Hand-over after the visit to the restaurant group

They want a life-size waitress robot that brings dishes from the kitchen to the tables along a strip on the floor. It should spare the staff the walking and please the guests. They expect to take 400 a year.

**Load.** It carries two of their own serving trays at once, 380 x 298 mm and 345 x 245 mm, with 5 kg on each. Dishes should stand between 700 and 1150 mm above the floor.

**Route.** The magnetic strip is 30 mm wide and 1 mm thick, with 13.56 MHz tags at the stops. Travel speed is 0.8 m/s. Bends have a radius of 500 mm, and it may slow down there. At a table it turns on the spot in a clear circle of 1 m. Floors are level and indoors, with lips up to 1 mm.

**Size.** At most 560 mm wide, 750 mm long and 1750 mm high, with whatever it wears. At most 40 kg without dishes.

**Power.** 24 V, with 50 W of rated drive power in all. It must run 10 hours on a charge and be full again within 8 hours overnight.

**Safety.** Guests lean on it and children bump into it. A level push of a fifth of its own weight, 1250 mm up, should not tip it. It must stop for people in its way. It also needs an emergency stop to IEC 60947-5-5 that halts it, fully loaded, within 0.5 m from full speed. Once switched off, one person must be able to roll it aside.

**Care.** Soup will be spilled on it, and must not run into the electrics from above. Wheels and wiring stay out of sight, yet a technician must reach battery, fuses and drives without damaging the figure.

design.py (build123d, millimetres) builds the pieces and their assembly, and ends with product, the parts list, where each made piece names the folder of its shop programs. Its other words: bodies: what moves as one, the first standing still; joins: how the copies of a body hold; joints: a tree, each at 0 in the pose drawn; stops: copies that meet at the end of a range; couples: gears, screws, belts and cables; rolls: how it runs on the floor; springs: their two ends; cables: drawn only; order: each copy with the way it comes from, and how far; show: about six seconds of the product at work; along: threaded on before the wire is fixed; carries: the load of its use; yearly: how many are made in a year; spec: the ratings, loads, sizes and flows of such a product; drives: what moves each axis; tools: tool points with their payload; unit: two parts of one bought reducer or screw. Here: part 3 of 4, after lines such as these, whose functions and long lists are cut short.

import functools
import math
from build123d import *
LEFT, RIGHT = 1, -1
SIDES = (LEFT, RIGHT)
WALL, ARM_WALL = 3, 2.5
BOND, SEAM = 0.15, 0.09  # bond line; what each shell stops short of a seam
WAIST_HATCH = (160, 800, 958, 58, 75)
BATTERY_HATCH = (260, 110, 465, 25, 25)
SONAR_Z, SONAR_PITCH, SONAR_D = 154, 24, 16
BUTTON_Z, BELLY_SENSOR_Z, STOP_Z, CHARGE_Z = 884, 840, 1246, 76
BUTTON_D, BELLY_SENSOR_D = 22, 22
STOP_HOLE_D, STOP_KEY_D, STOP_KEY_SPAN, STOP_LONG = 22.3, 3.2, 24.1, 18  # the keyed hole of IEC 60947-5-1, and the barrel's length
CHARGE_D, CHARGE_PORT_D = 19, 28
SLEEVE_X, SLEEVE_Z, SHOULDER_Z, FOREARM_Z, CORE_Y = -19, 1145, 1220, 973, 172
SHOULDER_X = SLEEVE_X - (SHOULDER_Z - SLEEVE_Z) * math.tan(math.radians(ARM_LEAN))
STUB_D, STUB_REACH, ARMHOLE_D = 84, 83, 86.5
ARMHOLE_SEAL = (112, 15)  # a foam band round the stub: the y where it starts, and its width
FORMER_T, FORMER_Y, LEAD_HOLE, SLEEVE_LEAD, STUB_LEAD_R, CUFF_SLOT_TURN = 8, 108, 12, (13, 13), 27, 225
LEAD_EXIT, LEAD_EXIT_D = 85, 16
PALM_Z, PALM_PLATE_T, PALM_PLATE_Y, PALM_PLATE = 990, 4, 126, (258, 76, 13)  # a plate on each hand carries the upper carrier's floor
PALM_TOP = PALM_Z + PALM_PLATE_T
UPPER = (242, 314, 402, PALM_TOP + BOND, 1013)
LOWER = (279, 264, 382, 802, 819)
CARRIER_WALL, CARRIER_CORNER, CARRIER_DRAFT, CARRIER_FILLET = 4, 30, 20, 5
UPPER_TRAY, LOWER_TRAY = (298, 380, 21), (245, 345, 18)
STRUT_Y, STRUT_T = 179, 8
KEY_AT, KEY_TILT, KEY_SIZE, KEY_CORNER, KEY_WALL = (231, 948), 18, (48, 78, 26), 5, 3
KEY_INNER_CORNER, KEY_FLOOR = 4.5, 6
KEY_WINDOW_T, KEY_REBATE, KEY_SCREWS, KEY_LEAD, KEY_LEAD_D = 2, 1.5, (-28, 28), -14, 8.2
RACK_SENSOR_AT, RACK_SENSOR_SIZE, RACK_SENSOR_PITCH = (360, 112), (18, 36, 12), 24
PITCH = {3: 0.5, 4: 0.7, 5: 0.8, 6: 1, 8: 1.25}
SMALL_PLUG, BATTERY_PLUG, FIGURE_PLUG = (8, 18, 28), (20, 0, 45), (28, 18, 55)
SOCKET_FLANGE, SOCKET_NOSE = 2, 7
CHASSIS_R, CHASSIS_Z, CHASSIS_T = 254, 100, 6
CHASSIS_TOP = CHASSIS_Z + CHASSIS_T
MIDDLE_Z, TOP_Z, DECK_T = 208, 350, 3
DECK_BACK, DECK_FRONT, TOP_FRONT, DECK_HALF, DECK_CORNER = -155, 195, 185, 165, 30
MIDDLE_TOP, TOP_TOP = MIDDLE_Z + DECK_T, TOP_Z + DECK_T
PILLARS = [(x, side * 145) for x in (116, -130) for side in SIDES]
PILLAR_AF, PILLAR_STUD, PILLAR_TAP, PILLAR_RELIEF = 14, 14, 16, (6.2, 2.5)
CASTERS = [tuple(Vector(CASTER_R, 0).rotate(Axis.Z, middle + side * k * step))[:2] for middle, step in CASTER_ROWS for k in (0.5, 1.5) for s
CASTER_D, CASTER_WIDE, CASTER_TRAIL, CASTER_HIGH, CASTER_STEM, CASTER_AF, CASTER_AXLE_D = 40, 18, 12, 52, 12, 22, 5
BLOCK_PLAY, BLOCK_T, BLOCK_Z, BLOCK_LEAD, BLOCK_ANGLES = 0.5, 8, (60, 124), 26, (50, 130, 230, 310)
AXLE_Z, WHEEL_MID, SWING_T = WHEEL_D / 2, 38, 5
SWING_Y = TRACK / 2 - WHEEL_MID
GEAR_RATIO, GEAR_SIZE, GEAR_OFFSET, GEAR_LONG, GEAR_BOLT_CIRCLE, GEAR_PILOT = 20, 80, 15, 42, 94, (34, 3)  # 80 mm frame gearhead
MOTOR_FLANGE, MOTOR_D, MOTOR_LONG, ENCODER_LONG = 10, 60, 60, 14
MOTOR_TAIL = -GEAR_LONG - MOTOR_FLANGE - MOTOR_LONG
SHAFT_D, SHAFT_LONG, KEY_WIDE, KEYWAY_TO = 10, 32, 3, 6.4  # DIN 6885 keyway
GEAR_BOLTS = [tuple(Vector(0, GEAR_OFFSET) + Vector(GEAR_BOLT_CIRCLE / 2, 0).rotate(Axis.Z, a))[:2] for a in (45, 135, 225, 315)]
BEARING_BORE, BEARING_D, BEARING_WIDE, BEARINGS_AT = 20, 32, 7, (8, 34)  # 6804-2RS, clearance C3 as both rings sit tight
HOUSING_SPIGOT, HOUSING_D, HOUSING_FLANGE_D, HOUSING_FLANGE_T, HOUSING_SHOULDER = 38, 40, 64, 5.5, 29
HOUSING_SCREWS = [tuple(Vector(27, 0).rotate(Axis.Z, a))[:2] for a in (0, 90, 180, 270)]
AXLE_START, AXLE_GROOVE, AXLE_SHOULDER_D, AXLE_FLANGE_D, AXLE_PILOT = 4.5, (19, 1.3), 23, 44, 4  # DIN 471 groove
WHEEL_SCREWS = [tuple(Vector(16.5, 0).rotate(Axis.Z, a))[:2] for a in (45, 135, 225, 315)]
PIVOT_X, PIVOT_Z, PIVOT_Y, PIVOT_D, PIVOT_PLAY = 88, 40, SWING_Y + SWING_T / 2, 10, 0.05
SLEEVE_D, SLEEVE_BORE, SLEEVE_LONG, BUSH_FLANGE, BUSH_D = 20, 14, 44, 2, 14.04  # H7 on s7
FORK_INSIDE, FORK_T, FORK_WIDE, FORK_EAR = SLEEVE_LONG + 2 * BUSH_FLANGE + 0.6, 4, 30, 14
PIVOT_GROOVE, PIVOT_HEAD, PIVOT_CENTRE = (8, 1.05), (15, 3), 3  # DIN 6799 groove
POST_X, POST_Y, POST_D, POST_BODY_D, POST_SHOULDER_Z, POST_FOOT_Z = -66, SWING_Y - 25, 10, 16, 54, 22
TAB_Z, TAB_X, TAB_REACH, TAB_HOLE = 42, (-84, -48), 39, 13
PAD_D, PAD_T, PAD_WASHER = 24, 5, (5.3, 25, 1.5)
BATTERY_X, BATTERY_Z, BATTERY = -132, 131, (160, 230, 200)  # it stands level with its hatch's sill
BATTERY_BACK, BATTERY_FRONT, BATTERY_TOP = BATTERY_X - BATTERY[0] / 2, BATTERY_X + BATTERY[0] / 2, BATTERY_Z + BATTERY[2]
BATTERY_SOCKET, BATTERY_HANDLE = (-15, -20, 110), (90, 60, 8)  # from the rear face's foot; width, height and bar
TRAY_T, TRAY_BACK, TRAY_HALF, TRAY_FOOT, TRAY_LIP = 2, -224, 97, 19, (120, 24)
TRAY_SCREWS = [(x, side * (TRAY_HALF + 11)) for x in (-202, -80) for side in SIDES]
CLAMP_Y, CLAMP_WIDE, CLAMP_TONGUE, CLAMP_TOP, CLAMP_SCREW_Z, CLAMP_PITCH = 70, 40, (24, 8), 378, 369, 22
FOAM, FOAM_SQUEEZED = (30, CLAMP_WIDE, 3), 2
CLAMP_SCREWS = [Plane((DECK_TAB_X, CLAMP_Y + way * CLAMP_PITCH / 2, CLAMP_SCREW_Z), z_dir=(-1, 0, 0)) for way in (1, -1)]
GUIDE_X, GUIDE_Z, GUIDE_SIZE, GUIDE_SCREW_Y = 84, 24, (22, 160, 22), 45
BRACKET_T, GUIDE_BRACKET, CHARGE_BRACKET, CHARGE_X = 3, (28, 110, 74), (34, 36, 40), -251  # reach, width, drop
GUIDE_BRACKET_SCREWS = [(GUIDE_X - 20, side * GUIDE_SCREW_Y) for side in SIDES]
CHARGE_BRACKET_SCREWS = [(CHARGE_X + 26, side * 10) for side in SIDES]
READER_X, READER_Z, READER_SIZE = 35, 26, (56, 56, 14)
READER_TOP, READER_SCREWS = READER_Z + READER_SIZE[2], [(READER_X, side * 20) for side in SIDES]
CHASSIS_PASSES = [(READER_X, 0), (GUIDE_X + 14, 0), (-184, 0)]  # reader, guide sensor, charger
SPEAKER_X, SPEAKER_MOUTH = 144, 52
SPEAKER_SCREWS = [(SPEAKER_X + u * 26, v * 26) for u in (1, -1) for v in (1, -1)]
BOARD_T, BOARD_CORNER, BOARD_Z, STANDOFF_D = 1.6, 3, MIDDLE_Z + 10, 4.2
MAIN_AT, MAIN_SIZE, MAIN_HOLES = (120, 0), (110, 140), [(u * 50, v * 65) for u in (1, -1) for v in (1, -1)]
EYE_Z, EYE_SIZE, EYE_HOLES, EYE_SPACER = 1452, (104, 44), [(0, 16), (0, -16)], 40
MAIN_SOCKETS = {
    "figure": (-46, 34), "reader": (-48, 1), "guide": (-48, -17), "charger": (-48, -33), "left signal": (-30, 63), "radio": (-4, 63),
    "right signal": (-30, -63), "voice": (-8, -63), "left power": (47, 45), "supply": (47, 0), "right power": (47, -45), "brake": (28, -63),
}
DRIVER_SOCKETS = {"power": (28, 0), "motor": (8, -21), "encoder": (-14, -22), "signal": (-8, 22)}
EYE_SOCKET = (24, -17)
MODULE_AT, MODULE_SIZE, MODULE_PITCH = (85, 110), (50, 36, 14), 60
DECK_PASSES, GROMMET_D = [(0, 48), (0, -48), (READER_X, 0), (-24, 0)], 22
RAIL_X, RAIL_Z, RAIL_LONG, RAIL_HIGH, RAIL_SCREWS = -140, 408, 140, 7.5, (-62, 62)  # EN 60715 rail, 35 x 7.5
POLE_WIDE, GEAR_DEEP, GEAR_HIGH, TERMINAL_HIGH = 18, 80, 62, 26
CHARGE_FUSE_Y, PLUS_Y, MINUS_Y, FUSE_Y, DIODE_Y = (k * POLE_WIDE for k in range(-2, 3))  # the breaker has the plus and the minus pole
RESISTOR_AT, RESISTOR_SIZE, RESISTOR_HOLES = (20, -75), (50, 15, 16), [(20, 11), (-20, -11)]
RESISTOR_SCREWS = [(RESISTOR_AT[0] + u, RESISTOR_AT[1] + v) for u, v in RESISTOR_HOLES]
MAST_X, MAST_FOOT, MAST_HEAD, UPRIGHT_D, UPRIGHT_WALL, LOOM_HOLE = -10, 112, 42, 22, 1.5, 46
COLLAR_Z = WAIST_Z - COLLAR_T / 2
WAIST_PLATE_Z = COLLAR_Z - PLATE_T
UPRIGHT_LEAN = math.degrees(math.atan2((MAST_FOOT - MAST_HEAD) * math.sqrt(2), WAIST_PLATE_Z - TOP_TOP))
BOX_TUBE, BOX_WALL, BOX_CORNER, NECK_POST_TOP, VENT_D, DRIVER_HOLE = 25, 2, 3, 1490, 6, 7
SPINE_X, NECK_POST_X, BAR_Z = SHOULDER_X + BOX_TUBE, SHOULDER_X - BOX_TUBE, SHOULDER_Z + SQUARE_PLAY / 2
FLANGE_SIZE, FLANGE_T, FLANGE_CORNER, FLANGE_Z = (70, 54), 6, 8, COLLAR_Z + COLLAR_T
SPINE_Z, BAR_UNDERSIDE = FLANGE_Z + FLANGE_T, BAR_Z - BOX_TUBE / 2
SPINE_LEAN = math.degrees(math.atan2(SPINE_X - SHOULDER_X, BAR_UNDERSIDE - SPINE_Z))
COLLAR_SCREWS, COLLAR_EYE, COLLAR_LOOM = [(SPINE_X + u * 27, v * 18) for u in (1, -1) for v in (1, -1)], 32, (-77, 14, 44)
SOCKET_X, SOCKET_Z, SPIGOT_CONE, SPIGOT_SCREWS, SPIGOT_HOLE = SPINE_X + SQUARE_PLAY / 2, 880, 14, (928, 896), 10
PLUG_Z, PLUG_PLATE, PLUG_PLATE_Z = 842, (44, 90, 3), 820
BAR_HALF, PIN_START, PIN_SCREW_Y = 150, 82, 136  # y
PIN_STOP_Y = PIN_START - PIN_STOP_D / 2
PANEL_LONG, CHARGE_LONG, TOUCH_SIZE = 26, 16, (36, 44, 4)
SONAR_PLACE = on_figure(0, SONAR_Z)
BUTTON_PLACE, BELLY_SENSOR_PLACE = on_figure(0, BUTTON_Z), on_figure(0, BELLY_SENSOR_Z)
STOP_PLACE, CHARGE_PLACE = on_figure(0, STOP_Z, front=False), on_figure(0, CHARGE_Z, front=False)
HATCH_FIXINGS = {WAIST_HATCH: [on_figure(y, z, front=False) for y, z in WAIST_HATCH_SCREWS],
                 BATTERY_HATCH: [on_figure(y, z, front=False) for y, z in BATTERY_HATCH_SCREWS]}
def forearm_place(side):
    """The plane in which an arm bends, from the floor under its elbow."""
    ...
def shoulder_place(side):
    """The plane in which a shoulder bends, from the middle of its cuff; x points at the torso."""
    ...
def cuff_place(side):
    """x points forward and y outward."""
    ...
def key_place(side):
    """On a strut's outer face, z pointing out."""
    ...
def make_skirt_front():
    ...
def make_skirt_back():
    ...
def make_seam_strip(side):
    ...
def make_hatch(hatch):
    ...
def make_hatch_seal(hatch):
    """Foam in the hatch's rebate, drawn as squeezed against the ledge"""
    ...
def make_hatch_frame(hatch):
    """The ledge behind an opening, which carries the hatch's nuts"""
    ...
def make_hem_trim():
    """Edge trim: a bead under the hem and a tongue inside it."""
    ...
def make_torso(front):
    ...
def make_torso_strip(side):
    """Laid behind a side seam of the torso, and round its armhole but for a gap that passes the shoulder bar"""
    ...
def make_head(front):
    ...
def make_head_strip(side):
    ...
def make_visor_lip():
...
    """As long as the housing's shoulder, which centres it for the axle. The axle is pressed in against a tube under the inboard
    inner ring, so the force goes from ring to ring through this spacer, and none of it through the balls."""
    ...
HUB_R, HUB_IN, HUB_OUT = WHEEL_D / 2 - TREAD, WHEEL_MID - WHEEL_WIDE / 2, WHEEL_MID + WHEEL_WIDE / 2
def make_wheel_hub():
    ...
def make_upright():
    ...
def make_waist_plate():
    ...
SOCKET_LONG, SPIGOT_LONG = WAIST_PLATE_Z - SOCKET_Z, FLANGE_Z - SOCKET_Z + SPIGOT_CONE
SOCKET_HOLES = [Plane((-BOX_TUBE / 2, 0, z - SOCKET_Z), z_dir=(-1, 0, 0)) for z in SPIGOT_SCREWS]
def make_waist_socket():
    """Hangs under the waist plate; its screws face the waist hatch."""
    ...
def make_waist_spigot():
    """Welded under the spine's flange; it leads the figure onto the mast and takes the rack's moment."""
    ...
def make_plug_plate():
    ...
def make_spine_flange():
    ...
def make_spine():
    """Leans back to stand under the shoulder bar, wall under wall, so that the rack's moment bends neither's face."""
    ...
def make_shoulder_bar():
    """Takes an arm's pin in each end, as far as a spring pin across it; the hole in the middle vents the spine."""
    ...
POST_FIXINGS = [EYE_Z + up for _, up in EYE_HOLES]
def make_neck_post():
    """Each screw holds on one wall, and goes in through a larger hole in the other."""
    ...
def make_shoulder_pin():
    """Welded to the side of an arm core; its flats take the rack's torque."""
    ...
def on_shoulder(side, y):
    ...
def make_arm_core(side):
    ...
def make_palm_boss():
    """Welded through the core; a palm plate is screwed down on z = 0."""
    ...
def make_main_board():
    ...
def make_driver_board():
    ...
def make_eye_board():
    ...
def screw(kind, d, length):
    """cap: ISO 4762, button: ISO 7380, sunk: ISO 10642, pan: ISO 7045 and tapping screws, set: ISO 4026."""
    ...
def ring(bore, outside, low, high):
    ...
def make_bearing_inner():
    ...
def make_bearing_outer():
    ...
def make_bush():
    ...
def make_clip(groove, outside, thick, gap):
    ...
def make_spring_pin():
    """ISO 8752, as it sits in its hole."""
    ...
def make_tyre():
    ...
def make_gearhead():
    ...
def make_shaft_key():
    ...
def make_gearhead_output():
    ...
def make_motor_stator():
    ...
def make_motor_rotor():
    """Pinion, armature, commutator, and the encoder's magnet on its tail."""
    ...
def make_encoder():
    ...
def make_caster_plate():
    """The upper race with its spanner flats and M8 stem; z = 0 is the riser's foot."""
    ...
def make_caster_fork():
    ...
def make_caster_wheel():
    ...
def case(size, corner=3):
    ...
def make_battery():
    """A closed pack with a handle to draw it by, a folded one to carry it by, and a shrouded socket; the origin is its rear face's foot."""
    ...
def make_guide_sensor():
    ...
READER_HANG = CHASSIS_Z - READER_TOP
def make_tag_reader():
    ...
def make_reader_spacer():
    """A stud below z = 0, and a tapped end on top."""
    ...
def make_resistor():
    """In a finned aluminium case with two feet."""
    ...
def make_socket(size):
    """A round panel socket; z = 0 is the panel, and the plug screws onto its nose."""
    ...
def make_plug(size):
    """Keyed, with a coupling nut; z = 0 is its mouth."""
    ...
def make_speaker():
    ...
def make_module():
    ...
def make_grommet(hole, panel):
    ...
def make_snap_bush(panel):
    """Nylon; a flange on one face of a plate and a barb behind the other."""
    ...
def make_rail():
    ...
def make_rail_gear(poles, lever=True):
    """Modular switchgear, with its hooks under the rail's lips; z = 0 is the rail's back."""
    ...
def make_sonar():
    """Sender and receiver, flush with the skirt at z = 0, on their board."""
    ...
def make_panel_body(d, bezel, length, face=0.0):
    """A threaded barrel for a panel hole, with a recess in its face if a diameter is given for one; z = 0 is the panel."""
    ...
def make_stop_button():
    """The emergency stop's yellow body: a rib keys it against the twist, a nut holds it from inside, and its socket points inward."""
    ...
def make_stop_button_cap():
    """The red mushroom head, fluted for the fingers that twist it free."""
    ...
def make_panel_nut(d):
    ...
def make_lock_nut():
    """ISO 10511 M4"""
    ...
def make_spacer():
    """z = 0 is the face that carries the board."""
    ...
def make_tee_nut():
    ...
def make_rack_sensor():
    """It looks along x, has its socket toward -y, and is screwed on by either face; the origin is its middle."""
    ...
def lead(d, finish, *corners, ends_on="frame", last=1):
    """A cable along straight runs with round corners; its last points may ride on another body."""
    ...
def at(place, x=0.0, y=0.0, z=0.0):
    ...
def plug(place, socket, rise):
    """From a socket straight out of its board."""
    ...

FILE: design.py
def main(socket, rise):
    return plug(MAIN_PLACE, MAIN_SOCKETS[socket], rise)


RED, BLACK, GREY, GREEN = "red rubber", "black rubber", "grey rubber", "green rubber"
HAND = {LEFT: "left", RIGHT: "right"}
SUSPENSION = {side: f"{hand} suspension" for side, hand in HAND.items()}
CHARGE_SOCKET = Plane((CHARGE_X, 0, CHARGE_Z), z_dir=(-1, 0, 0)).location
FIGURE_SOCKET = Plane((SOCKET_X + BOX_TUBE / 2, 0, PLUG_Z), x_dir=(0, -1, 0), z_dir=(-1, 0, 0)).location
BATTERY_PLACE = Pos(BATTERY_BACK, 0, BATTERY_Z)
RAIL_PLACE = Plane((RAIL_X, 0, RAIL_Z), x_dir=(0, 0, 1), z_dir=(-1, 0, 0)).location
STOP_SEAT, STOP_NOSE = STOP_PLACE * Pos(0, 0, 0.1), Pos(0, 0, -STOP_LONG) * Rot(180, 0, 0)
STOP_SOCKET = STOP_SEAT * STOP_NOSE * Pos(0, 0, -SOCKET_FLANGE)


def arm_socket(side):
    return Plane((SHOULDER_X + STUB_LEAD_R, side * FORMER_Y, SHOULDER_Z), z_dir=(0, -side, 0)).location


def key_socket(side):
    return key_place(side) * Pos(0, KEY_LEAD, -STRUT_T) * Rot(180, 0, 0)

def rack_sensor_place(side):
    return Pos(RACK_SENSOR_AT[0], side * RACK_SENSOR_AT[1], PALM_Z - RACK_SENSOR_SIZE[2] / 2) * Rot(0 if side == LEFT else 180, 0, 0)


def rack_socket(side):
    return rack_sensor_place(side) * Plane.XZ.offset(RACK_SENSOR_SIZE[1] / 2 - SOCKET_FLANGE).location


def tail(socket, size, rise, x=0.0, y=0.0):
    """From the plug on a round socket, straight out."""
    return [at(socket, x, y, SOCKET_FLANGE + size[2] + out) for out in (0, rise)]


def supply_leads():
    x, low, high, supply_x = RAIL_X - TERMINAL_HIGH, RAIL_Z - GEAR_DEEP / 2, RAIL_Z + GEAR_DEEP / 2, MAIN_SOCKETS["supply"][0]
    ahead, beside, deck, raised, over = RAIL_X + 36, CHARGE_FUSE_Y - POLE_WIDE, TOP_TOP + 3.5, TOP_TOP + 24, high + 22
    battery, resistor = BATTERY_PLACE * Pos(*BATTERY_SOCKET) * Pos(0, 0, -SOCKET_FLANGE), Pos(*RESISTOR_AT, TOP_TOP + RESISTOR_SIZE[2] / 2)
    terminal = RESISTOR_SIZE[0] / 2 + 10

    def under_to(pole):
        return (ahead, pole, deck), (x, pole, deck), (x, pole, low)

    def over_to(pole):
        return (ahead, pole, over + 8), (x + 4, pole, over + 8), (x + 4, pole, high)

    def from_charger(y, up, top):
        (x0, _), (x1, _) = CHASSIS_PASSES[-1], DECK_PASSES[-1]
        port, under = CHARGE_Z + up, CHASSIS_TOP + 14 + up
        return (CHARGE_X + CHARGE_LONG, y, port), (x0 - up, y, port), (x0 - up, y, under), (x1 - up, y, under), (x1 - up, y, top)

    def through_deck(forward, y):
        return (MAST_X + forward, y, TOP_Z - 32), (MAST_X + forward, y, raised)

    return [
        lead(3.5, RED, *tail(battery, BATTERY_PLUG, 60, y=3), (x, FUSE_Y, low - 20), (x, FUSE_Y, low)),
        lead(3.5, BLACK, *tail(battery, BATTERY_PLUG, 60, y=-3), (x - 4, beside, low - 20), (x - 4, beside, over), (x - 4, MINUS_Y, over), (x - 4, MINUS_Y, high)),
        *[lead(3.5, RED, (x, start, high), (x, start, top), (x, end, top), (x, end, high)) for start, end, top in ((FUSE_Y, PLUS_Y, over), (CHARGE_FUSE_Y, DIODE_Y, over + 6))],
        lead(3.5, RED, *under_to(DIODE_Y)[::-1], *over_to(PLUS_Y)),
        *[lead(3.5, colour, *plug(MAIN_PLACE, (supply_x, y), 90), *through_deck(-6, across), *under_to(pole))
          for colour, y, across, pole in ((RED, -4, -12, PLUS_Y), (BLACK, 0, 10, MINUS_Y))],
        lead(3.5, GREY, *plug(MAIN_PLACE, (supply_x, 4), 100), *through_deck(8, -11), at(resistor, terminal + 25, 35, 18), at(resistor, terminal + 25), at(resistor, terminal)),
        lead(3.5, BLACK, *main("brake", 100), *through_deck(0, -15), at(resistor, -terminal - 25, 30, 18), at(resistor, -terminal - 25), at(resistor, -terminal)),
        lead(3.5, RED, *from_charger(-3, -2, raised + 10), *under_to(CHARGE_FUSE_Y)),
        lead(3.5, BLACK, *from_charger(3, -2, over + 8), *over_to(MINUS_Y)[1:]),
        lead(3, GREY, *from_charger(0, 3, BOARD_Z + 40), *main("charger", 38)[::-1]),
    ]


def drive_leads(side):
    board = driver_place(side)
    power, signal, motor, encoder = (plug(board, DRIVER_SOCKETS[name], rise) for name, rise in (("power", 62), ("signal", 44), ("motor", 30), ("encoder", 30)))
    y, end, axis, under = side * DECK_PASSES[0][1], SWING_Y + MOTOR_TAIL, AXLE_Z + GEAR_OFFSET, MIDDLE_Z - 24
    return [
        lead(5, RED, *main(f"{HAND[side]} power", 62), *power[::-1]),
        lead(4, GREY, *main(f"{HAND[side]} signal", 44), *signal[::-1]),
        lead(4.5, RED, *motor, (side * 3, y, motor[1].Z), (side * 3, y, under), (side * 36, side * (end + 4), 145), (side * 17, side * (end + 8), axis + 25), ends_on=SUSPENSION[side]),
        lead(3.5, GREY, *encoder, (-side * 3, y, encoder[1].Z), (-side * 3, y, under), (-side * 34, side * (end - 5), 140), (-side * 11, side * (end - 8), axis + 15.5), ends_on=SUSPENSION[side]),
    ]


def base_leads():
    x, module_top, guide, under = READER_X, MIDDLE_TOP + MODULE_SIZE[2], CHASSIS_PASSES[1][0], MIDDLE_Z - 30
    top, bond, loom = main("radio", 30)[1].Z, SPEAKER_SCREWS[1], main("figure", 70)
    return [
        lead(3.5, GREY, *main("reader", 28), (x, 3, top - 2), (x, 3, under), (x, 0, CHASSIS_TOP + 30), (x, 0, READER_TOP)),
        lead(3.5, GREY, *main("guide", 28), (x, -3, top - 2), (x, -3, under), (guide, -3, CHASSIS_TOP + 40), (guide, -3, GUIDE_Z + GUIDE_SIZE[2])),
        *[lead(3, GREY, *main(socket, 30), (MODULE_AT[0] + 10, side * MODULE_AT[1], top), (MODULE_AT[0] + 10, side * MODULE_AT[1], module_top))
          for socket, side in (("radio", LEFT), ("voice", RIGHT))],
        lead(3, BLACK, (MODULE_AT[0], -MODULE_AT[1], module_top), (MODULE_AT[0], -MODULE_AT[1], top + 12), (DECK_FRONT + 12, -85, top + 12), (DECK_FRONT + 12, -10, under),
             (SPEAKER_X + 10, -5, under - 20), (SPEAKER_X + 10, -5, CHASSIS_TOP + 28)),
        lead(2.5, GREEN, *plug(MAIN_PLACE * Pos(0, 0, 2.4), MAIN_HOLES[1], 12), (DECK_FRONT + 20, -60, BOARD_Z + 16), (*bond, under - 20), (*bond, CHASSIS_TOP + 4.2)),
        lead(10, GREY, *loom, (MAST_X + 8, 4, loom[1].Z), (MAST_X + 8, 4, TOP_Z + 70), (50, 0, 700), (50, 0, PLUG_Z), at(FIGURE_SOCKET, z=-FIGURE_PLUG[1])),
    ]


def up_the_waist(y):
    """From the figure's plug, past the waist plate and through the collar."""
    return *tail(FIGURE_SOCKET, FIGURE_PLUG, 26, -y / 2, 4), (COLLAR_LOOM[0], y, 950), (COLLAR_LOOM[0], y, 1020)


def round_the_skirt(side, down):
    """From the figure's plug to the side seam, tied to the wall outside the mast."""
    start = tail(FIGURE_SOCKET, FIGURE_PLUG, 26, -side * 4, -down)
    return *start, (start[1].X, side * 80, start[1].Z), (0, side * 112, start[1].Z)


def arm_leads(side):
    """The lead in the torso is long enough to be plugged outside the armhole."""
    fore, socket, key = forearm_place(side), arm_socket(side), key_socket(side)
    stub, ends = SHOULDER_X + STUB_LEAD_R, tail(socket, SMALL_PLUG, 44)
    leads = [lead(4, BLACK, *up_the_waist(side * 12), (-70, side * 70, 1090), (30, side * 70, 1130), (stub, ends[1].Y, 1170), *ends[::-1]),
             lead(2, BLACK, at(key, z=-SMALL_PLUG[1]), at(key_place(side), 0, KEY_LEAD, KEY_SIZE[2] - KEY_WINDOW_T - TOUCH_SIZE[2]))]
    for k, name in ((1, "key"), (-1, "rack")):
        dz, sleeve = 2 * k, [at(cuff_place(side), SLEEVE_LEAD[0] + 2 * k, SLEEVE_LEAD[1], side * up) for up in (38, -26)]
        way = [(stub, side * (FORMER_Y + SMALL_PLUG[1]), SHOULDER_Z + dz), (stub, side * 165, SHOULDER_Z + dz), *sleeve, at(fore, 2 + 2 * k, side * 18, 990),
               at(fore, 30, side * 18, 970 + dz), at(fore, 62, side * (9 + 2 * k), 960 + k), at(fore, LEAD_EXIT - 4, side * 2 * k, 956)]
        if name == "key":
            way += [at(fore, LEAD_EXIT + 18, side * 2, 926), *tail(key, SMALL_PLUG, 24)[::-1]]
        else:
            way += [at(fore, LEAD_EXIT + 12, -side * 4, 936), (215, side * 104, 944), *tail(rack_socket(side), SMALL_PLUG, 26)[::-1]]
        leads.append(lead(3, BLACK, *way))
    return leads


def body_leads():
    post, eye = NECK_POST_X - 2, plug(EYE_PLACE, EYE_SOCKET, -24)
    return [
        *[lead(4, GREY, *round_the_skirt(side, 2), (76, side * 76, PLUG_Z), at(place, z=-48), at(place, z=-PANEL_LONG))
          for side, place in ((LEFT, BUTTON_PLACE), (RIGHT, BELLY_SENSOR_PLACE))],
        lead(3, GREY, *round_the_skirt(RIGHT, 6), (135, -70, 700), (220, -10, 400), (232, 0, 230), (232, 0, SONAR_Z), at(SONAR_PLACE, z=-13.6)),
        # Its bight lets the stop button's plug be drawn out through the hole
        lead(3, RED, *up_the_waist(-4), (-75, -70, 1110), (-92, -70, 1190), (-92, 0, 1200), *tail(STOP_SOCKET, SMALL_PLUG, 18)[::-1]),
        lead(4, GREY, *up_the_waist(4), (post, 7, 1120), (post, 7, NECK_POST_TOP + 24), (post, 2 * EYE_SOCKET[0] - 6, NECK_POST_TOP + 24),
             (post, EYE_SOCKET[0], eye[0].Z), at(EYE_PLACE, *EYE_SOCKET)),
    ]


def upright_at(places, z):
    return [Pos(x, y, z) for x, y in places]


def hanging_at(places, z):
    return [Pos(x, y, z) * Rot(180, 0, 0) for x, y in places]


def carrier_place(carrier):
    return Pos(carrier[0], 0, carrier[4])


def tray_place(tray, carrier):
    return Pos(carrier[0], 0, carrier[3] + CARRIER_WALL + tray[2])


PANEL_PLACES = [BUTTON_PLACE, BELLY_SENSOR_PLACE, STOP_PLACE]
PANEL_SEATS = [(0.1, 0.8), (0.1, 0.75), (0.1, 0.55)]  # how far the shell's curve holds each bezel and nut off
ALL_FIXINGS = HATCH_FIXINGS[WAIST_HATCH] + HATCH_FIXINGS[BATTERY_HATCH]
FOAM_PLACES = [Pos(BATTERY_BACK + 27, CLAMP_Y, BATTERY_TOP + FOAM_SQUEEZED) * Rot(180, 0, 0), Pos(BATTERY_BACK - FOAM_SQUEEZED, CLAMP_Y, BATTERY_Z + 30) * Rot(0, 90, 0)]
POST_SCREWS = [Plane((NECK_POST_X + BOX_TUBE / 2 - BOX_WALL, 0, z), z_dir=(-1, 0, 0)).location for z in POST_FIXINGS]
SOCKET_PLACE, SMALL_SOCKETS = Pos(SOCKET_X, 0, SOCKET_Z), [socket(side) for socket in (arm_socket, key_socket) for side in SIDES]
SMALL_PANELS = [FORMER_T, FORMER_T, STRUT_T + KEY_FLOOR, STRUT_T + KEY_FLOOR]

if __name__ == "__main__":
    lower_pillar, upper_pillar, upright, reader_spacer = make_lower_pillar(), make_upper_pillar(), make_upright(), make_reader_spacer()
    caster_riser, caster_plate, caster_fork, caster_wheel = make_caster_riser(), make_caster_plate(), make_caster_fork(), make_caster_wheel()
    pivot_fork, pivot_sleeve, pivot_pin, bush = make_pivot_fork(), make_pivot_sleeve(), make_pivot_pin(), make_bush()
    e_clip, circlip = make_clip(PIVOT_GROOVE[0], 16, 1, 6.5), make_clip(AXLE_GROOVE[0], 24.2, 1.2, 3)
    spring_post, spring, stop_pad, pad_washer = make_spring_post(), make_spring(), make_stop_pad(), ring(*PAD_WASHER[:2], -PAD_WASHER[2], 0)
    housing, inner_ring, outer_ring, axle = make_bearing_housing(), make_bearing_inner(), make_bearing_outer(), make_axle()
    hub, tyre, gearhead, output, shaft_key = make_wheel_hub(), make_tyre(), make_gearhead(), make_gearhead_output(), make_shaft_key()
    stator, rotor, encoder, driver = make_motor_stator(), make_motor_rotor(), make_encoder(), make_driver_board()
    standoff, grommet, tee_nut = ring(3, STANDOFF_D, 0, 10), make_grommet(GROMMET_D, DECK_T), make_tee_nut()
    skirt_block, shoulder_pin, palm_boss, panel_nut = make_skirt_block(), make_shoulder_pin(), make_palm_boss(), make_panel_nut(BUTTON_D)
    left_half, right_half, strut = make_arm_shell(LEFT), make_arm_shell(RIGHT), make_strut()
    cuff_former, shoulder_former, pin_stop = make_cuff_former(), make_shoulder_former(), make_spring_pin()
    bearing_spacer, rail_foot, palm_plate = make_bearing_spacer(), make_rail_foot(), make_palm_plate()
    spacer, arm_strip, shoulder_strip = make_spacer(), make_arm_strip(), make_shoulder_strip()
    small_socket, small_nut, small_plug = make_socket(SMALL_PLUG), make_panel_nut(SMALL_PLUG[0]), make_plug(SMALL_PLUG)
    foam, fuse_holder, lock_nut, bushing = case(FOAM, 0.5), make_rail_gear(1), make_lock_nut(), make_snap_bush(CHASSIS_T)
    key_case, key_window, touch, rack_sensor = make_key_case(), make_key_window(), case(TOUCH_SIZE, 2), make_rack_sensor()
    armhole_seal = ring(STUB_D + 0.6, ARMHOLE_D - 0.2, 0, ARMHOLE_SEAL[1])
    panel = [place * Pos(0, 0, out) for place, (out, _) in zip(PANEL_PLACES, PANEL_SEATS)]

    assembly = Compound(children=[
        Pos(0, 0, CHASSIS_Z) * make_chassis_plate(),  # Chassis plate-1
        *[p * caster_riser for p in upright_at(CASTERS, CASTER_HIGH)],  # Caster riser
        *[p * caster_plate for p in upright_at(CASTERS, CASTER_HIGH)],  # Caster plate
        *[p * caster_fork for p in upright_at(CASTERS, CASTER_HIGH)],  # Caster fork
        *[Pos(x - CASTER_TRAIL, y, CASTER_D / 2) * Rot(90, 0, 0) * caster_wheel for x, y in CASTERS],  # Caster wheel
        *[p * screw("cap", 8, 20) for p in upright_at(CASTERS, CHASSIS_TOP)],  # Caster screw
        *[Pos(PIVOT_X, s * PIVOT_Y, CHASSIS_Z) * Rot(180, 0, 0) * pivot_fork for s in SIDES],  # Pivot fork
        *[p * screw("sunk", 4, 10) for p in upright_at(FORK_FIXINGS, CHASSIS_TOP)],  # Fork screw
        on_axle(LEFT) * make_swing_arm(LEFT),  # Left swing arm-1
        on_axle(RIGHT) * make_swing_arm(RIGHT),  # Right swing arm-1
        *[on_pivot(s) * pivot_sleeve for s in SIDES],  # Pivot sleeve
        *[on_pivot(s) * Rot(turn, 0, 0) * Pos(0, 0, SLEEVE_LONG / 2) * bush for s in SIDES for turn in (0, 180)],  # Pivot bush
        *[on_pivot(s, FORK_INSIDE / 2 + FORK_T) * pivot_pin for s in SIDES],  # Pivot pin
        *[on_pivot(s, FORK_INSIDE / 2 + FORK_T - PIVOT_GRIP - 1.025) * Rot(0, 0, -90) * e_clip for s in SIDES],  # Pivot clip
        *[on_axle(s) * housing for s in SIDES],  # Bearing housing
        *[on_axle(s, out) * outer_ring for s in SIDES for out in BEARINGS_AT],  # Bearing outer ring
        *[on_axle(s, out) * inner_ring for s in SIDES for out in BEARINGS_AT],  # Bearing inner ring
        *[on_axle(s) * bearing_spacer for s in SIDES],  # Bearing spacer
        *[on_axle(s) * axle for s in SIDES],  # Axle
        *[on_axle(s, CLIP_AT - 1.25) * circlip for s in SIDES],  # Axle circlip
        *[on_axle(s, SWING_T + HOUSING_FLANGE_T) * Pos(*p) * screw("cap", 4, 10) for s in SIDES for p in HOUSING_SCREWS],  # Housing screw
        *[on_axle(s) * hub for s in SIDES],  # Wheel hub
        *[on_axle(s) * tyre for s in SIDES],  # Tyre
        *[on_axle(s, HUB_OUT) * Pos(*p) * screw("button", 5, 12) for s in SIDES for p in WHEEL_SCREWS],  # Wheel screw
        *[on_axle(s) * gearhead for s in SIDES],  # Gearhead
        *[on_axle(s) * output for s in SIDES],  # Gearhead output
        *[on_axle(s) * shaft_key for s in SIDES],  # Shaft key
        *[on_axle(s) * SET_SCREW * Pos(0, 0, SHAFT_D / 2 + 7.99) * screw("set", 4, 8) for s in SIDES],  # Set screw
        *[on_axle(s) * stator for s in SIDES],  # Motor stator
        *[on_axle(s) * Pos(0, GEAR_OFFSET) * rotor for s in SIDES],  # Motor rotor
        *[on_axle(s) * Pos(0, GEAR_OFFSET) * encoder for s in SIDES],  # Encoder
        *[on_axle(s, -GEAR_LONG - MOTOR_FLANGE) * Pos(*p) * Rot(180, 0, 0) * screw("cap", 5, 60) for s in SIDES for p in GEAR_BOLTS],  # Motor screw
        *[p * spring_post for p in upright_at(POSTS, POST_FOOT_Z)],  # Spring post
        *[p * screw("cap", 5, 12) for p in upright_at(POSTS, CHASSIS_TOP)],  # Post screw
        *[p * spring for p in upright_at(POSTS, TAB_Z + SWING_T)],  # Spring
        *[p * stop_pad for p in upright_at(POSTS, POST_FOOT_Z)],  # Stop pad
        *[p * pad_washer for p in upright_at(POSTS, POST_FOOT_Z)],  # Pad washer
        *[p * screw("button", 5, 12) for p in hanging_at(POSTS, POST_FOOT_Z - PAD_WASHER[2])],  # Pad screw
        Pos(GUIDE_X, 0, CHASSIS_Z) * make_guide_bracket(),  # Guide bracket-1
        Pos(CHARGE_X, 0, CHASSIS_Z) * Rot(0, 0, 180) * make_charge_bracket(),  # Charge bracket-1
        *[p * screw("button", 4, 8) for p in hanging_at(GUIDE_BRACKET_SCREWS + CHARGE_BRACKET_SCREWS, CHASSIS_Z - BRACKET_T)],  # Bracket screw
        Pos(GUIDE_X + GUIDE_SIZE[0] / 2, 0, GUIDE_Z) * make_guide_sensor(),  # Guide sensor-1
        *[Pos(GUIDE_X - BRACKET_T, s * GUIDE_SCREW_Y, GUIDE_SCREW_Z) * Rot(0, -90, 0) * screw("button", 4, 10) for s in SIDES],  # Guide screw
        CHARGE_SOCKET * make_panel_body(CHARGE_D, 22, CHARGE_LONG, 15),  # Charging socket-1
        CHARGE_SOCKET * Pos(0, 0, -BRACKET_T) * make_panel_nut(CHARGE_D),  # Socket nut-1
        Pos(READER_X, 0, READER_Z) * make_tag_reader(),  # Tag reader-1
        *[p * reader_spacer for p in upright_at(READER_SCREWS, READER_TOP)],  # Reader spacer
        *[p * screw("button", 4, 14) for p in upright_at(READER_SCREWS, CHASSIS_TOP)],  # Reader screw
        *[p * bushing for p in upright_at(CHASSIS_PASSES, CHASSIS_Z)],  # Chassis bushing
        Pos(SPEAKER_X, 0, CHASSIS_TOP) * make_speaker(),  # Loudspeaker-1
        *[p * screw("button", 4, 6) for p in upright_at(SPEAKER_SCREWS, CHASSIS_TOP + 2)],  # Speaker screw
        Pos(0, 0, CHASSIS_TOP) * make_battery_tray(),  # Battery tray-1
        *[p * screw("cap", 4, 8) for p in upright_at(TRAY_SCREWS, CHASSIS_TOP + TRAY_T)],  # Tray screw
        BATTERY_PLACE * make_battery(),  # Battery-1
        BATTERY_PLACE * Pos(*BATTERY_SOCKET) * make_plug(BATTERY_PLUG),  # Battery plug-1
        Pos(0, CLAMP_Y) * make_battery_clamp(),  # Battery clamp-1
        *[p * foam for p in FOAM_PLACES],  # Foam strip
        *[face.offset(TRAY_T) * screw("cap", 4, 8) for face in CLAMP_SCREWS],  # Clamp screw
        *[p * lower_pillar for p in upright_at(PILLARS, CHASSIS_TOP)],  # Lower pillar
        *[p * upper_pillar for p in upright_at(PILLARS, MIDDLE_TOP)],  # Upper pillar
        *[p * screw("cap", 8, 16) for p in hanging_at(PILLARS, CHASSIS_Z) + upright_at(PILLARS, TOP_TOP)],  # Pillar screw
        Pos(0, 0, MIDDLE_Z) * make_middle_deck(),  # Middle deck-1
        *[p * standoff for p in upright_at(STANDOFFS, MIDDLE_Z)],  # Standoff
        *[p * grommet for p in upright_at(DECK_PASSES, MIDDLE_Z)],  # Grommet
        MAIN_PLACE * make_main_board(),  # Main board-1
        *[driver_place(s) * driver for s in SIDES],  # Driver board
        *[p * screw("pan", 3, 6) for p in upright_at(STANDOFFS, BOARD_Z + BOARD_T)],  # Board screw
        Pos(MODULE_AT[0], MODULE_AT[1], MIDDLE_TOP) * make_module(),  # Radio-1
        Pos(MODULE_AT[0], -MODULE_AT[1], MIDDLE_TOP) * make_module(),  # Voice module-1
        *[p * screw("pan", 3, 6) for p in upright_at(MODULE_SCREWS, MIDDLE_TOP + 2)],  # Module screw
        Pos(0, 0, TOP_Z) * make_top_deck(),  # Top deck-1
        *[Pos(RAIL_X, y, TOP_TOP) * Rot(0, 180, 0) * rail_foot for y in RAIL_SCREWS],  # Rail foot
        *[p * screw("button", 4, 8) for p in upright_at(RAIL_FIXINGS, TOP_TOP + BRACKET_T)],  # Rail foot screw
        RAIL_PLACE * make_rail(),  # Rail-1
        *[RAIL_PLACE * Pos(0, y, 1) * screw("button", 4, 10) for y in RAIL_SCREWS],  # Rail screw
        *[RAIL_PLACE * Pos(0, y, -BRACKET_T) * Rot(180, 0, 0) * lock_nut for y in RAIL_SCREWS],  # Rail nut
        *[RAIL_PLACE * Pos(0, y) * fuse_holder for y in (FUSE_Y, CHARGE_FUSE_Y)],  # Fuse holder
        RAIL_PLACE * Pos(0, (PLUS_Y + MINUS_Y) / 2) * make_rail_gear(2),  # Breaker-1
        RAIL_PLACE * Pos(0, DIODE_Y) * make_rail_gear(1, lever=False),  # Charge diode-1
        Pos(*RESISTOR_AT, TOP_TOP) * make_resistor(),  # Brake resistor-1
        *[p * screw("pan", 3, 6) for p in upright_at(RESISTOR_SCREWS, TOP_TOP + 2)],  # Resistor screw
        Pos(MAST_X, 0, TOP_Z) * make_grommet(LOOM_HOLE, DECK_T),  # Loom grommet-1
        *[Pos(MAST_X, 0, TOP_TOP) * Rot(0, 0, turn) * Pos(MAST_FOOT * math.sqrt(2), 0) * Rot(0, -UPRIGHT_LEAN, 0) * upright for turn in UPRIGHT_TURNS],  # Upright
        Pos(0, 0, WAIST_PLATE_Z) * make_waist_plate(),  # Waist plate-1
        SOCKET_PLACE * make_waist_socket(),  # Waist socket-1
        Plane.YZ.offset(SOCKET_X + BOX_TUBE / 2) * Pos(0, PLUG_PLATE_Z) * make_plug_plate(),  # Plug plate-1
        FIGURE_SOCKET * make_socket(FIGURE_PLUG),  # Figure socket-1
        FIGURE_SOCKET * Pos(0, 0, -PLUG_PLATE[2]) * make_panel_nut(FIGURE_PLUG[0]),  # Figure socket nut-1
        FIGURE_SOCKET * Pos(0, 0, SOCKET_FLANGE) * make_plug(FIGURE_PLUG),  # Figure plug-1
        make_skirt_front(),  # Skirt front-1
        make_skirt_back(),  # Skirt back-1
        make_seam_strip(LEFT),  # Left seam strip-1
        make_seam_strip(RIGHT),  # Right seam strip-1
        make_hem_trim(),  # Hem trim-1
        *[Rot(0, 0, a) * Plane.XZ.offset(-BLOCK_T / 2).location * skirt_block for a in BLOCK_ANGLES],  # Skirt block
        make_hatch_frame(WAIST_HATCH),  # Waist hatch frame-1

        make_hatch_frame(BATTERY_HATCH),  # Battery hatch frame-1
        *[p * Pos(0, 0, -2 * WALL - BOND - 0.35) * tee_nut for p in ALL_FIXINGS],  # Hatch nut
        make_hatch(WAIST_HATCH),  # Waist hatch-1
        make_hatch(BATTERY_HATCH),  # Battery hatch-1
        make_hatch_seal(WAIST_HATCH),  # Waist hatch seal-1
        make_hatch_seal(BATTERY_HATCH),  # Battery hatch seal-1
        *[p * Pos(0, 0, 0.09) * screw("button", 4, 8) for p in ALL_FIXINGS],  # Hatch screw
        SONAR_PLACE * make_sonar(),  # Sonar-1
        panel[0] * make_panel_body(BUTTON_D, 25, PANEL_LONG, 19),  # Power button-1
        panel[0] * ring(13, 19, -2, 2),  # Power button ring-1
        panel[0] * turned((0, -2), (6.5, -2), (6.5, 2), (0, 2)),  # Power button cap-1
        panel[1] * make_panel_body(BELLY_SENSOR_D, 28, PANEL_LONG, 16),  # Belly sensor-1
        STOP_SEAT * make_stop_button(),  # Stop button-1
        STOP_SEAT * make_stop_button_cap(),  # Stop button cap-1
        *[p * Pos(0, 0, -WALL - back) * panel_nut for p, (_, back) in zip(PANEL_PLACES, PANEL_SEATS)],  # Panel nut
        Pos(0, 0, COLLAR_Z) * make_waist_collar(),  # Waist collar-1
        *[p * screw("sunk", 5, 20) for p in hanging_at(COLLAR_SCREWS, COLLAR_Z)],  # Collar screw
        Pos(0, 0, FLANGE_Z) * make_spine_flange(),  # Spine flange-1
        Pos(SPINE_X, 0, FLANGE_Z - SPIGOT_LONG) * make_waist_spigot(),  # Waist spigot-1
        *[SOCKET_PLACE * face.location * screw("cap", 8, 20) for face in SOCKET_HOLES],  # Spigot screw
        Pos(SPINE_X, 0, SPINE_Z) * Rot(0, -SPINE_LEAN, 0) * make_spine(),  # Spine-1
        Pos(SHOULDER_X, BAR_HALF, BAR_Z) * Rot(90, 0, 0) * make_shoulder_bar(),  # Shoulder bar-1
        *[Pos(SHOULDER_X, s * PIN_STOP_Y, BAR_Z) * Rot(0, 90, 0) * pin_stop for s in SIDES],  # Shoulder stop
        Pos(NECK_POST_X, 0, BAR_UNDERSIDE) * make_neck_post(),  # Neck post-1
        *[on_shoulder(s, PIN_START) * shoulder_pin for s in SIDES],  # Shoulder pin
        *[p * screw("cap", 8, 20) for p in hanging_at([(SHOULDER_X, s * PIN_SCREW_Y) for s in SIDES], BAR_UNDERSIDE)],  # Shoulder screw
        make_arm_core(LEFT),  # Left arm core-1
        make_arm_core(RIGHT),  # Right arm core-1
        *[p * palm_boss for p in upright_at(PALM_SCREWS, PALM_Z)],  # Palm boss
        *[cuff_place(s) * cuff_former for s in SIDES],  # Cuff former
        *[on_shoulder(s, FORMER_Y) * shoulder_former for s in SIDES],  # Shoulder former
        shoulder_place(LEFT) * make_shoulder_shell(LEFT),  # Shoulder shell left half-1
        shoulder_place(RIGHT) * make_shoulder_shell(RIGHT),  # Shoulder shell right half-1
        shoulder_place(LEFT) * make_shoulder_back(LEFT),  # Left shoulder back-1
        shoulder_place(RIGHT) * make_shoulder_back(RIGHT),  # Right shoulder back-1
        *[forearm_place(s) * left_half for s in SIDES],  # Arm shell left half
        *[forearm_place(s) * right_half for s in SIDES],  # Arm shell right half
        *[forearm_place(s) * arm_strip for s in SIDES],  # Arm strip
        *[shoulder_place(s) * shoulder_strip for s in SIDES],  # Shoulder strip
        *[on_shoulder(s, ARMHOLE_SEAL[0]) * armhole_seal for s in SIDES],  # Armhole seal
        make_torso(front=True),  # Torso front-1
        make_torso(front=False),  # Torso back-1
        make_torso_strip(LEFT),  # Left torso strip-1
        make_torso_strip(RIGHT),  # Right torso strip-1
        make_neck_collar(),  # Neck collar-1
        *[EYE_PLACE * Pos(*p) * spacer for p in EYE_HOLES],  # Eye spacer
        EYE_PLACE * make_eye_board(),  # Eye board-1
        *[EYE_PLACE * Pos(*p, BOARD_T) * screw("pan", 3, 6) for p in EYE_HOLES],  # Eye screw
        *[p * screw("pan", 3, 8) for p in POST_SCREWS],  # Neck post screw
        make_head(front=True),  # Head front-1
        make_head(front=False),  # Head back-1
        make_head_strip(LEFT),  # Left head strip-1
        make_head_strip(RIGHT),  # Right head strip-1
        make_visor_lip(),  # Visor lip-1
        make_visor(),  # Visor-1
        carrier_place(UPPER) * make_carrier(UPPER),  # Upper carrier-1
        carrier_place(LOWER) * make_carrier(LOWER),  # Lower carrier-1
        *[Plane.XZ.offset(y) * strut for y in (-STRUT_Y - STRUT_T, STRUT_Y)],  # Strut
        *[p * screw("sunk", 4, 12) for p in upright_at(HEAD_SCREWS, UPPER[4])],  # Strut head screw
        *[p * screw("button", 4, 12) for p in hanging_at(FOOT_SCREWS, LOWER[4] - CARRIER_WALL)],  # Strut foot screw
        *[p * screw("button", 4, 8) for p in hanging_at(TOE_SCREWS, LOWER[4] - CARRIER_WALL)],  # Strut toe screw
        *[p * palm_plate for p in (Pos(0, 0, PALM_Z), Pos(0, 0, PALM_TOP) * Rot(180, 0, 0))],  # Palm plate
        *[p * screw("sunk", 3, 8) for p in upright_at(PLATE_SCREWS, UPPER[3] + CARRIER_WALL)],  # Plate screw
        *[p * screw("button", 5, 12) for p in upright_at(PALM_SCREWS, PALM_TOP)],  # Palm screw
        *[rack_sensor_place(s) * rack_sensor for s in SIDES],  # Rack sensor
        *[p * screw("sunk", 3, 16) for p in upright_at(RACK_SENSOR_SCREWS, UPPER[3] + CARRIER_WALL)],  # Rack sensor screw
        *[key_place(s) * key_case for s in SIDES],  # Key case
        *[key_place(s) * Pos(0, along, -STRUT_T) * Rot(180, 0, 0) * screw("button", 4, 14) for s in SIDES for along in KEY_SCREWS],  # Key screw
        *[p * small_socket for p in SMALL_SOCKETS],  # Lead socket
        *[p * Pos(0, 0, -panel_t) * small_nut for p, panel_t in zip(SMALL_SOCKETS, SMALL_PANELS)],  # Lead socket nut
        *[p * Pos(0, 0, SOCKET_FLANGE) * small_plug for p in SMALL_SOCKETS + [rack_socket(s) for s in SIDES] + [STOP_SOCKET]],  # Lead plug
        *[key_place(s) * Pos(0, 0, KEY_SIZE[2] - KEY_WINDOW_T) * key_window for s in SIDES],  # Key window
        *[key_place(s) * Pos(0, 0, KEY_SIZE[2] - KEY_WINDOW_T - TOUCH_SIZE[2]) * touch for s in SIDES],  # Touch key
        tray_place(UPPER_TRAY, UPPER) * make_tray(UPPER_TRAY, UPPER),  # Upper tray-1
        tray_place(LOWER_TRAY, LOWER) * make_tray(LOWER_TRAY, LOWER),  # Lower tray-1
        make_neckerchief(),  # Neckerchief-1
        make_cap(),  # Cap-1
    ])


# ================================================================ The product
def copies(piece, last, first=1):
    return [f"{piece}-{k}" for k in range(first, last + 1)]


def of_side(piece, side, count=1):
    """One side's copies of a piece; the left ones come first."""
    first = 1 if side == LEFT else count + 1
    return copies(piece, first + count - 1, first)


def one(piece, side):
    return of_side(piece, side)[0]


def handed(piece, side):
    return f"{HAND[side].title()} {piece}-1"


def shell_halves(part, side):
    """The left and the right half of one side's arm or shoulder."""
    if part == "Arm":
        return [one(f"Arm shell {half} half", side) for half in HAND.values()]
    return [f"Shoulder shell {HAND[side]} half-1", handed("shoulder back", side)][::side]


def made(name, material, finish, **more):
    return {name: {"folder": name.lower().replace(" ", "_"), "material": material, "finish": finish, **more}}


def bought(names, what, finish=None, material=None, grams=None, **more):
    given = {"finish": finish, "material": material, "grams": grams, **more}
    return {name: {"bought": what, **{k: v for k, v in given.items() if v is not None}} for name in names.split(", ")}


def thread(d, start, end, male=False, pitch=None):
    return {"male": male, "d": d, "pitch": pitch or PITCH[d], "from": list(start), "to": list(end)}


def nose(size, place=Location()):
    return thread(size[0], at(place), at(place, z=SOCKET_NOSE), male=True, pitch=1)


def socket_threads(size):
    return [nose(size, Pos(0, 0, SOCKET_FLANGE)), thread(size[0], (0, 0, -1), (0, 0, -size[1]), male=True, pitch=1)]


def nut_threads(d, low=-3, high=0):
    return [thread(d, (0, 0, high), (0, 0, low), pitch=1)]


def put(names, way=None, travel=40, **more):
    step = {"put": [names] if isinstance(names, str) else list(names), **more}
    return {**step, "from": list(way), "travel": travel} if way is not None else step


def group(name, *steps):
    return {"group": name, "steps": list(steps)}


def out_of(place, way=1):
    return Plane(place).z_dir * way


WHITE, BLUE, FRAME, ZINC = "white paint", "#0a78c8 paint", "dark grey paint", "zinc steel"
STEEL, TURNING, ALUMINIUM, SHEET_ALUMINIUM = "mild steel S235", "free-cutting steel 11SMnPb30", "aluminium 6061-T6", "aluminium 5052-H32"
GEARMOTOR = "DC motor and spur gearbox 20:1, 24 V 25 W 3000 rpm, keyed shaft, Hall encoder"
CASTER = "swivel castor 40 mm, 52 high, stem M8 x 12, soft rubber tread, ball race, 25 kg"
TAPE = "glass-fibre tape 25 wide, two plies, laid in methacrylate adhesive"
POWER_BUTTON = "latching push button 22 mm, 24 V 3 A, with green ring lamp"
# A push latches the emergency stop, and only a twist frees it; the robot then waits for a new start
STOP_BUTTON = ("emergency stop button 22 mm, IEC 60947-5-5, red mushroom head 30 on a yellow collar 44, push to latch, twist to release, "
               "direct-opening normally closed contact, keyed, M8 socket, 24 V 3 A")
BARREL = [thread(BUTTON_D, (0, 0, -1), (0, 0, -14), male=True, pitch=1)]
ABOVE, BELOW, AHEAD, BEHIND = (0, 0, 1), (0, 0, -1), (1, 0, 0), (-1, 0, 0)

pieces = {
    **made("Chassis plate", SHEET_ALUMINIUM, "black paint"), **made("Middle deck", SHEET_ALUMINIUM, "aluminium"), **made("Top deck", STEEL, FRAME),
    **made("Lower pillar", TURNING, ZINC),
    **made("Upper pillar", TURNING, ZINC, threads=[thread(8, (0, 0, -PILLAR_RELIEF[1]), (0, 0, -PILLAR_STUD), male=True)]),
    **made("Battery tray", STEEL, ZINC), **made("Battery clamp", STEEL, ZINC), **made("Guide bracket", SHEET_ALUMINIUM, "aluminium"),
    **made("Charge bracket", SHEET_ALUMINIUM, "aluminium"),
    **made("Pivot fork", STEEL, ZINC), **made("Left swing arm", STEEL, ZINC), **made("Right swing arm", STEEL, ZINC), **made("Pivot sleeve", STEEL, ZINC),
    **made("Pivot pin", "stainless steel 303", "stainless steel"), **made("Spring post", TURNING, ZINC), **made("Spring", "spring steel", "blackened steel"),
    **made("Stop pad", "rubber", "black rubber"), **made("Bearing housing", ALUMINIUM, "aluminium"), **made("Axle", "steel C45", "blackened steel"),
    **made("Wheel hub", ALUMINIUM, "aluminium"), **made("Bearing spacer", ALUMINIUM, "aluminium"), **made("Rail foot", SHEET_ALUMINIUM, "aluminium"),
    **made("Upright", STEEL, FRAME), **made("Waist plate", STEEL, FRAME), **made("Spine flange", STEEL, FRAME), **made("Spine", STEEL, FRAME),
    **made("Shoulder bar", STEEL, FRAME), **made("Neck post", STEEL, FRAME), **made("Shoulder pin", STEEL, ZINC),
    **made("Waist socket", STEEL, FRAME), **made("Waist spigot", STEEL, FRAME), **made("Plug plate", STEEL, FRAME),
    **made("Left arm core", "steel E355", ZINC), **made("Right arm core", "steel E355", ZINC), **made("Palm boss", STEEL, ZINC),
    **made("Skirt front", "ABS", WHITE), **made("Skirt back", "ABS", BLUE),
    **made("Waist hatch", "ABS", BLUE), **made("Battery hatch", "ABS", BLUE),
    **made("Waist hatch frame", "ABS", "white plastic"), **made("Battery hatch frame", "ABS", "white plastic"),
    **made("Skirt block", "ABS", "white plastic"), **made("Waist collar", "ABS", "white plastic"), **made("Neck collar", "ABS", "white plastic"),
    **made("Cuff former", "ABS", "white plastic"), **made("Shoulder former", "ABS", "white plastic"),
    **made("Torso front", "ABS", BLUE), **made("Torso back", "ABS", BLUE), **made("Head front", "ABS", WHITE), **made("Head back", "ABS", WHITE),
    **made("Visor", "acrylic", "#0c0c10 plastic"), **made("Shoulder shell left half", "ABS", BLUE), **made("Shoulder shell right half", "ABS", BLUE),
    **made("Left shoulder back", "ABS", BLUE), **made("Right shoulder back", "ABS", BLUE),
    **made("Arm shell left half", "ABS", WHITE), **made("Arm shell right half", "ABS", WHITE),
    **made("Upper carrier", "ABS", WHITE), **made("Lower carrier", "ABS", WHITE), **made("Strut", SHEET_ALUMINIUM, WHITE), **made("Palm plate", SHEET_ALUMINIUM, WHITE),
    **made("Key case", ALUMINIUM, "aluminium"), **made("Key window", "acrylic", "#0c0c10 plastic"),
    **made("Main board", "FR4", "green plastic"), **made("Driver board", "FR4", "green plastic"), **made("Eye board", "FR4", "black plastic"),
    **made("Caster riser", ALUMINIUM, "aluminium"),
    **bought("Gearhead", GEARMOTOR, "aluminium", "aluminium", 480), **bought("Gearhead output", GEARMOTOR, "steel", "steel", 130),
    **bought("Shaft key", GEARMOTOR, "steel", "steel", 2), **bought("Motor stator", GEARMOTOR, "black paint", "steel", 640),
    **bought("Motor rotor", GEARMOTOR, "copper", "steel", 300), **bought("Encoder", GEARMOTOR, "black plastic", "ABS", 18),
    **bought("Caster plate", CASTER, ZINC, "steel", 30, threads=[thread(8, (0, 0, 0), (0, 0, CASTER_STEM), male=True)]),
    **bought("Caster fork", CASTER, ZINC, "steel", 38), **bought("Caster wheel", CASTER, "grey rubber", "TPU", 24),
    **bought("Tyre", "polyurethane tyre 127 x 32 x 107, for bonding to a hub", "#30302e rubber", "TPU", 130),
    **bought("Bearing outer ring, Bearing inner ring", "BEARING 6804"), **bought("Pivot clip", "DIN6799 8", flexible=True),
    **bought("Axle circlip", "circlip DIN 471 20 x 1.2", "blackened steel", "spring steel", 1.3),
    **bought("Shoulder stop", "spring pin ISO 8752 4 x 26", "blackened steel", "spring steel", 1.6),
    **bought("Pivot bush", "sintered bronze flanged bush 10 x 14 x 14", "bronze", "sintered bronze", 9),
    **bought("Battery", "LiFePO4 battery 24 V 40 Ah, with protection board, thermistor, handles and a shrouded socket", "#23364e plastic", "ABS", 8600,
             threads=[nose(BATTERY_PLUG, Pos(*BATTERY_SOCKET))]),
    **bought("Battery plug", "keyed plug M20, two poles, 25 A", "black plastic", "PA6", 25, threads=nut_threads(BATTERY_PLUG[0], 1, SOCKET_NOSE + 1)),
    **bought("Figure socket", "keyed panel socket M28, 24 poles, 5 A", "nickel", "zinc", 45, threads=socket_threads(FIGURE_PLUG)),
    **bought("Figure socket nut", "panel nut M28 x 1", "nickel", "brass", 6, threads=nut_threads(FIGURE_PLUG[0])),
    **bought("Figure plug", "keyed plug M28, 24 poles, 5 A", "nickel", "zinc", 70, threads=nut_threads(FIGURE_PLUG[0], 1, SOCKET_NOSE + 1)),
    **bought("Lead socket", "keyed panel socket M8, IEC 61076-2-104, four poles, 3 A", "nickel", "brass", 6, threads=socket_threads(SMALL_PLUG)),
    **bought("Lead socket nut", "panel nut M8 x 1", "nickel", "brass", 1.4, threads=nut_threads(SMALL_PLUG[0])),
    **bought("Lead plug", "keyed plug M8, IEC 61076-2-104, four poles, 3 A", "black plastic", "PA6", 5, threads=nut_threads(SMALL_PLUG[0], 1, SOCKET_NOSE + 1)),
    **bought("Charge diode", "rail blocking diode module, MOSFET type, 40 V 10 A, 0.5 W", "grey plastic", "PA6", 60),
    **bought("Brake resistor", "wirewound resistor 2.2 ohm in an aluminium case, type RH-50", "brass", "aluminium", 32),
    **bought("Left seam strip, Right seam strip", TAPE, "white plastic", "fabric", 30),
    **bought("Left torso strip, Right torso strip", TAPE, "white plastic", "fabric", 12), **bought("Arm strip", TAPE, "white plastic", "fabric", 28),
    **bought("Left head strip, Right head strip, Shoulder strip, Visor lip", TAPE, "white plastic", "fabric", 6),
    **bought("Foam strip", "self-adhesive EPDM foam strip 30 x 3", "black rubber", "foam", 0.6),
    **bought("Waist hatch seal, Battery hatch seal", "self-adhesive EPDM foam strip 6 x 2", "black rubber", "foam", 2),
    **bought("Armhole seal", "self-adhesive EPDM foam strip 15 x 2", "black rubber", "foam", 1.3),
    **bought("Fuse holder", "rail fuse holder with 10 x 38 fuse 10 A", "light grey plastic", "PA6", 65),
    **bought("Breaker", "two-pole DC circuit breaker 10 A", "white plastic", "PA6", 210),
    **bought("Rail", "mounting rail EN 60715 35 x 7.5", ZINC, "steel", 48),
    **bought("Guide sensor", "magnetic guide sensor, 16 points, RS-485, 24 V 1 W", "black plastic", "ABS", 140,
             threads=[thread(4, (-GUIDE_SIZE[0] / 2, s * GUIDE_SCREW_Y, GUIDE_SCREW_Z - GUIDE_Z), (8 - GUIDE_SIZE[0] / 2, s * GUIDE_SCREW_Y, GUIDE_SCREW_Z - GUIDE_Z)) for s in SIDES]),
    **bought("Tag reader", "RFID reader 13.56 MHz, RS-485, 5 V 0.5 W", "black plastic", "ABS", 60,
             threads=[thread(4, (0, y, READER_SIZE[2]), (0, y, READER_SIZE[2] - 9)) for x, y in READER_SCREWS]),
    **bought("Reader spacer", "hexagon spacer M4 x 60, with a stud and a tapped end", "white plastic", "PA6", 4,
             threads=[thread(4, (0, 0, 0), (0, 0, -8), male=True), thread(4, (0, 0, READER_HANG), (0, 0, READER_HANG - 10))]),
    **bought("Loudspeaker", "loudspeaker 4 ohm 3 W, magnetically shielded", "black paint", "steel", 110),
    **bought("Radio", "radio transceiver 433 MHz 20 dBm, 5 V 0.5 W", "grey plastic", "ABS", 30),
    **bought("Voice module", "voice player with amplifier, 5 V 3 W", "grey plastic", "ABS", 30),
    **bought("Sonar", "ultrasonic range sensor 40 kHz, 5 V 0.1 W", "#303030 plastic", "ABS", 10),
    # The belly sensor looks over the lower tray, and tells when its dishes are taken. The rack sensors watch the way ahead,
    # from the rack's height down: 0.3 m ahead of the lower carrier they see to below its underside
    **bought("Belly sensor", "laser range sensor M22, 8 x 8 zones over 60 degrees, 0 to 5 V out, 5 V 0.2 W", "black plastic", "ABS", 16, threads=BARREL),
    **bought("Rack sensor", "laser range sensor, 8 x 8 zones over 60 degrees, to 2 m, 0 to 5 V out, 5 V 0.2 W", "black plastic", "ABS", 9,
             threads=[nose(SMALL_PLUG, Plane.XZ.offset(RACK_SENSOR_SIZE[1] / 2).location),
                      *[thread(3, *[(0, s * RACK_SENSOR_PITCH / 2, way * RACK_SENSOR_SIZE[2] / 2) for way in (1, -1)]) for s in SIDES]]),
    **bought("Touch key", "capacitive touch key with blue lamp, 5 V 0.1 W", "blue plastic", "ABS", 8),
    **bought("Power button", POWER_BUTTON, "stainless steel", "stainless steel 304", 24, threads=BARREL),
    **bought("Power button ring", POWER_BUTTON, "#30f0a0 plastic", "PC", 1), **bought("Power button cap", POWER_BUTTON, "stainless steel", "stainless steel 304", 3),
    **bought("Stop button", STOP_BUTTON, "#f5d000 plastic", "PA6", 16, threads=[*BARREL, nose(SMALL_PLUG, STOP_NOSE)]),
    **bought("Stop button cap", STOP_BUTTON, "#d81418 plastic", "PC", 7),
    **bought("Panel nut", "panel nut M22 x 1", "nickel", "brass", 4, threads=nut_threads(BUTTON_D)),
    **bought("Charging socket", "push-in panel socket M19, four poles, 10 A, shrouded contacts", "nickel", "zinc", 18, threads=[thread(CHARGE_D, (0, 0, -1), (0, 0, -10), male=True, pitch=1)]),
    **bought("Socket nut", "panel nut M19 x 1", "nickel", "brass", 3, threads=nut_threads(CHARGE_D)),
    **bought("Hatch nut", "bonding tee nut M4", "stainless steel", "stainless steel 304", 1.2, threads=[thread(4, (0, 0, 3), (0, 0, -1))]),
    **bought("Grommet", "rubber grommet 22 x 16 x 3", "black rubber", "rubber", 2), **bought("Chassis bushing", "snap bushing 22 x 19 x 6", "black plastic", "PA6", 1),
    **bought("Loom grommet", "rubber grommet 46 x 40 x 3", "black rubber", "rubber", 5), **bought("Pad washer", "penny washer 5.3 x 25 x 1.5", ZINC, "steel", 5.5),
    **bought("Hem trim", "EPDM edge trim, 1.65 m, joined to a ring", "#262626 rubber", "rubber EPDM", 190),
    **bought("Upper tray", "non-slip serving tray 380 x 298", "#24211f plastic", "PP", 300),
    **bought("Lower tray", "non-slip serving tray 345 x 245", "#2e3032 plastic", "PP", 220),
    **bought("Cap", "baseball cap", "#9a1020 fabric", "fabric", 70), **bought("Neckerchief", "silk neckerchief", "#c02858 fabric", "fabric", 20),
    **bought("Standoff", "STANDOFF M3x10"),  # self-clinching, drawn without its head and its wider barrel
    **bought("Rail nut", "ISO10511 M4"),
    **bought("Eye spacer", "hexagon spacer M3 x 40, tapped at both ends", "brass", "brass", 8,
             threads=[thread(3, (0, 0, 0), (0, 0, -8)), thread(3, (0, 0, -EYE_SPACER), (0, 0, 8 - EYE_SPACER))]),
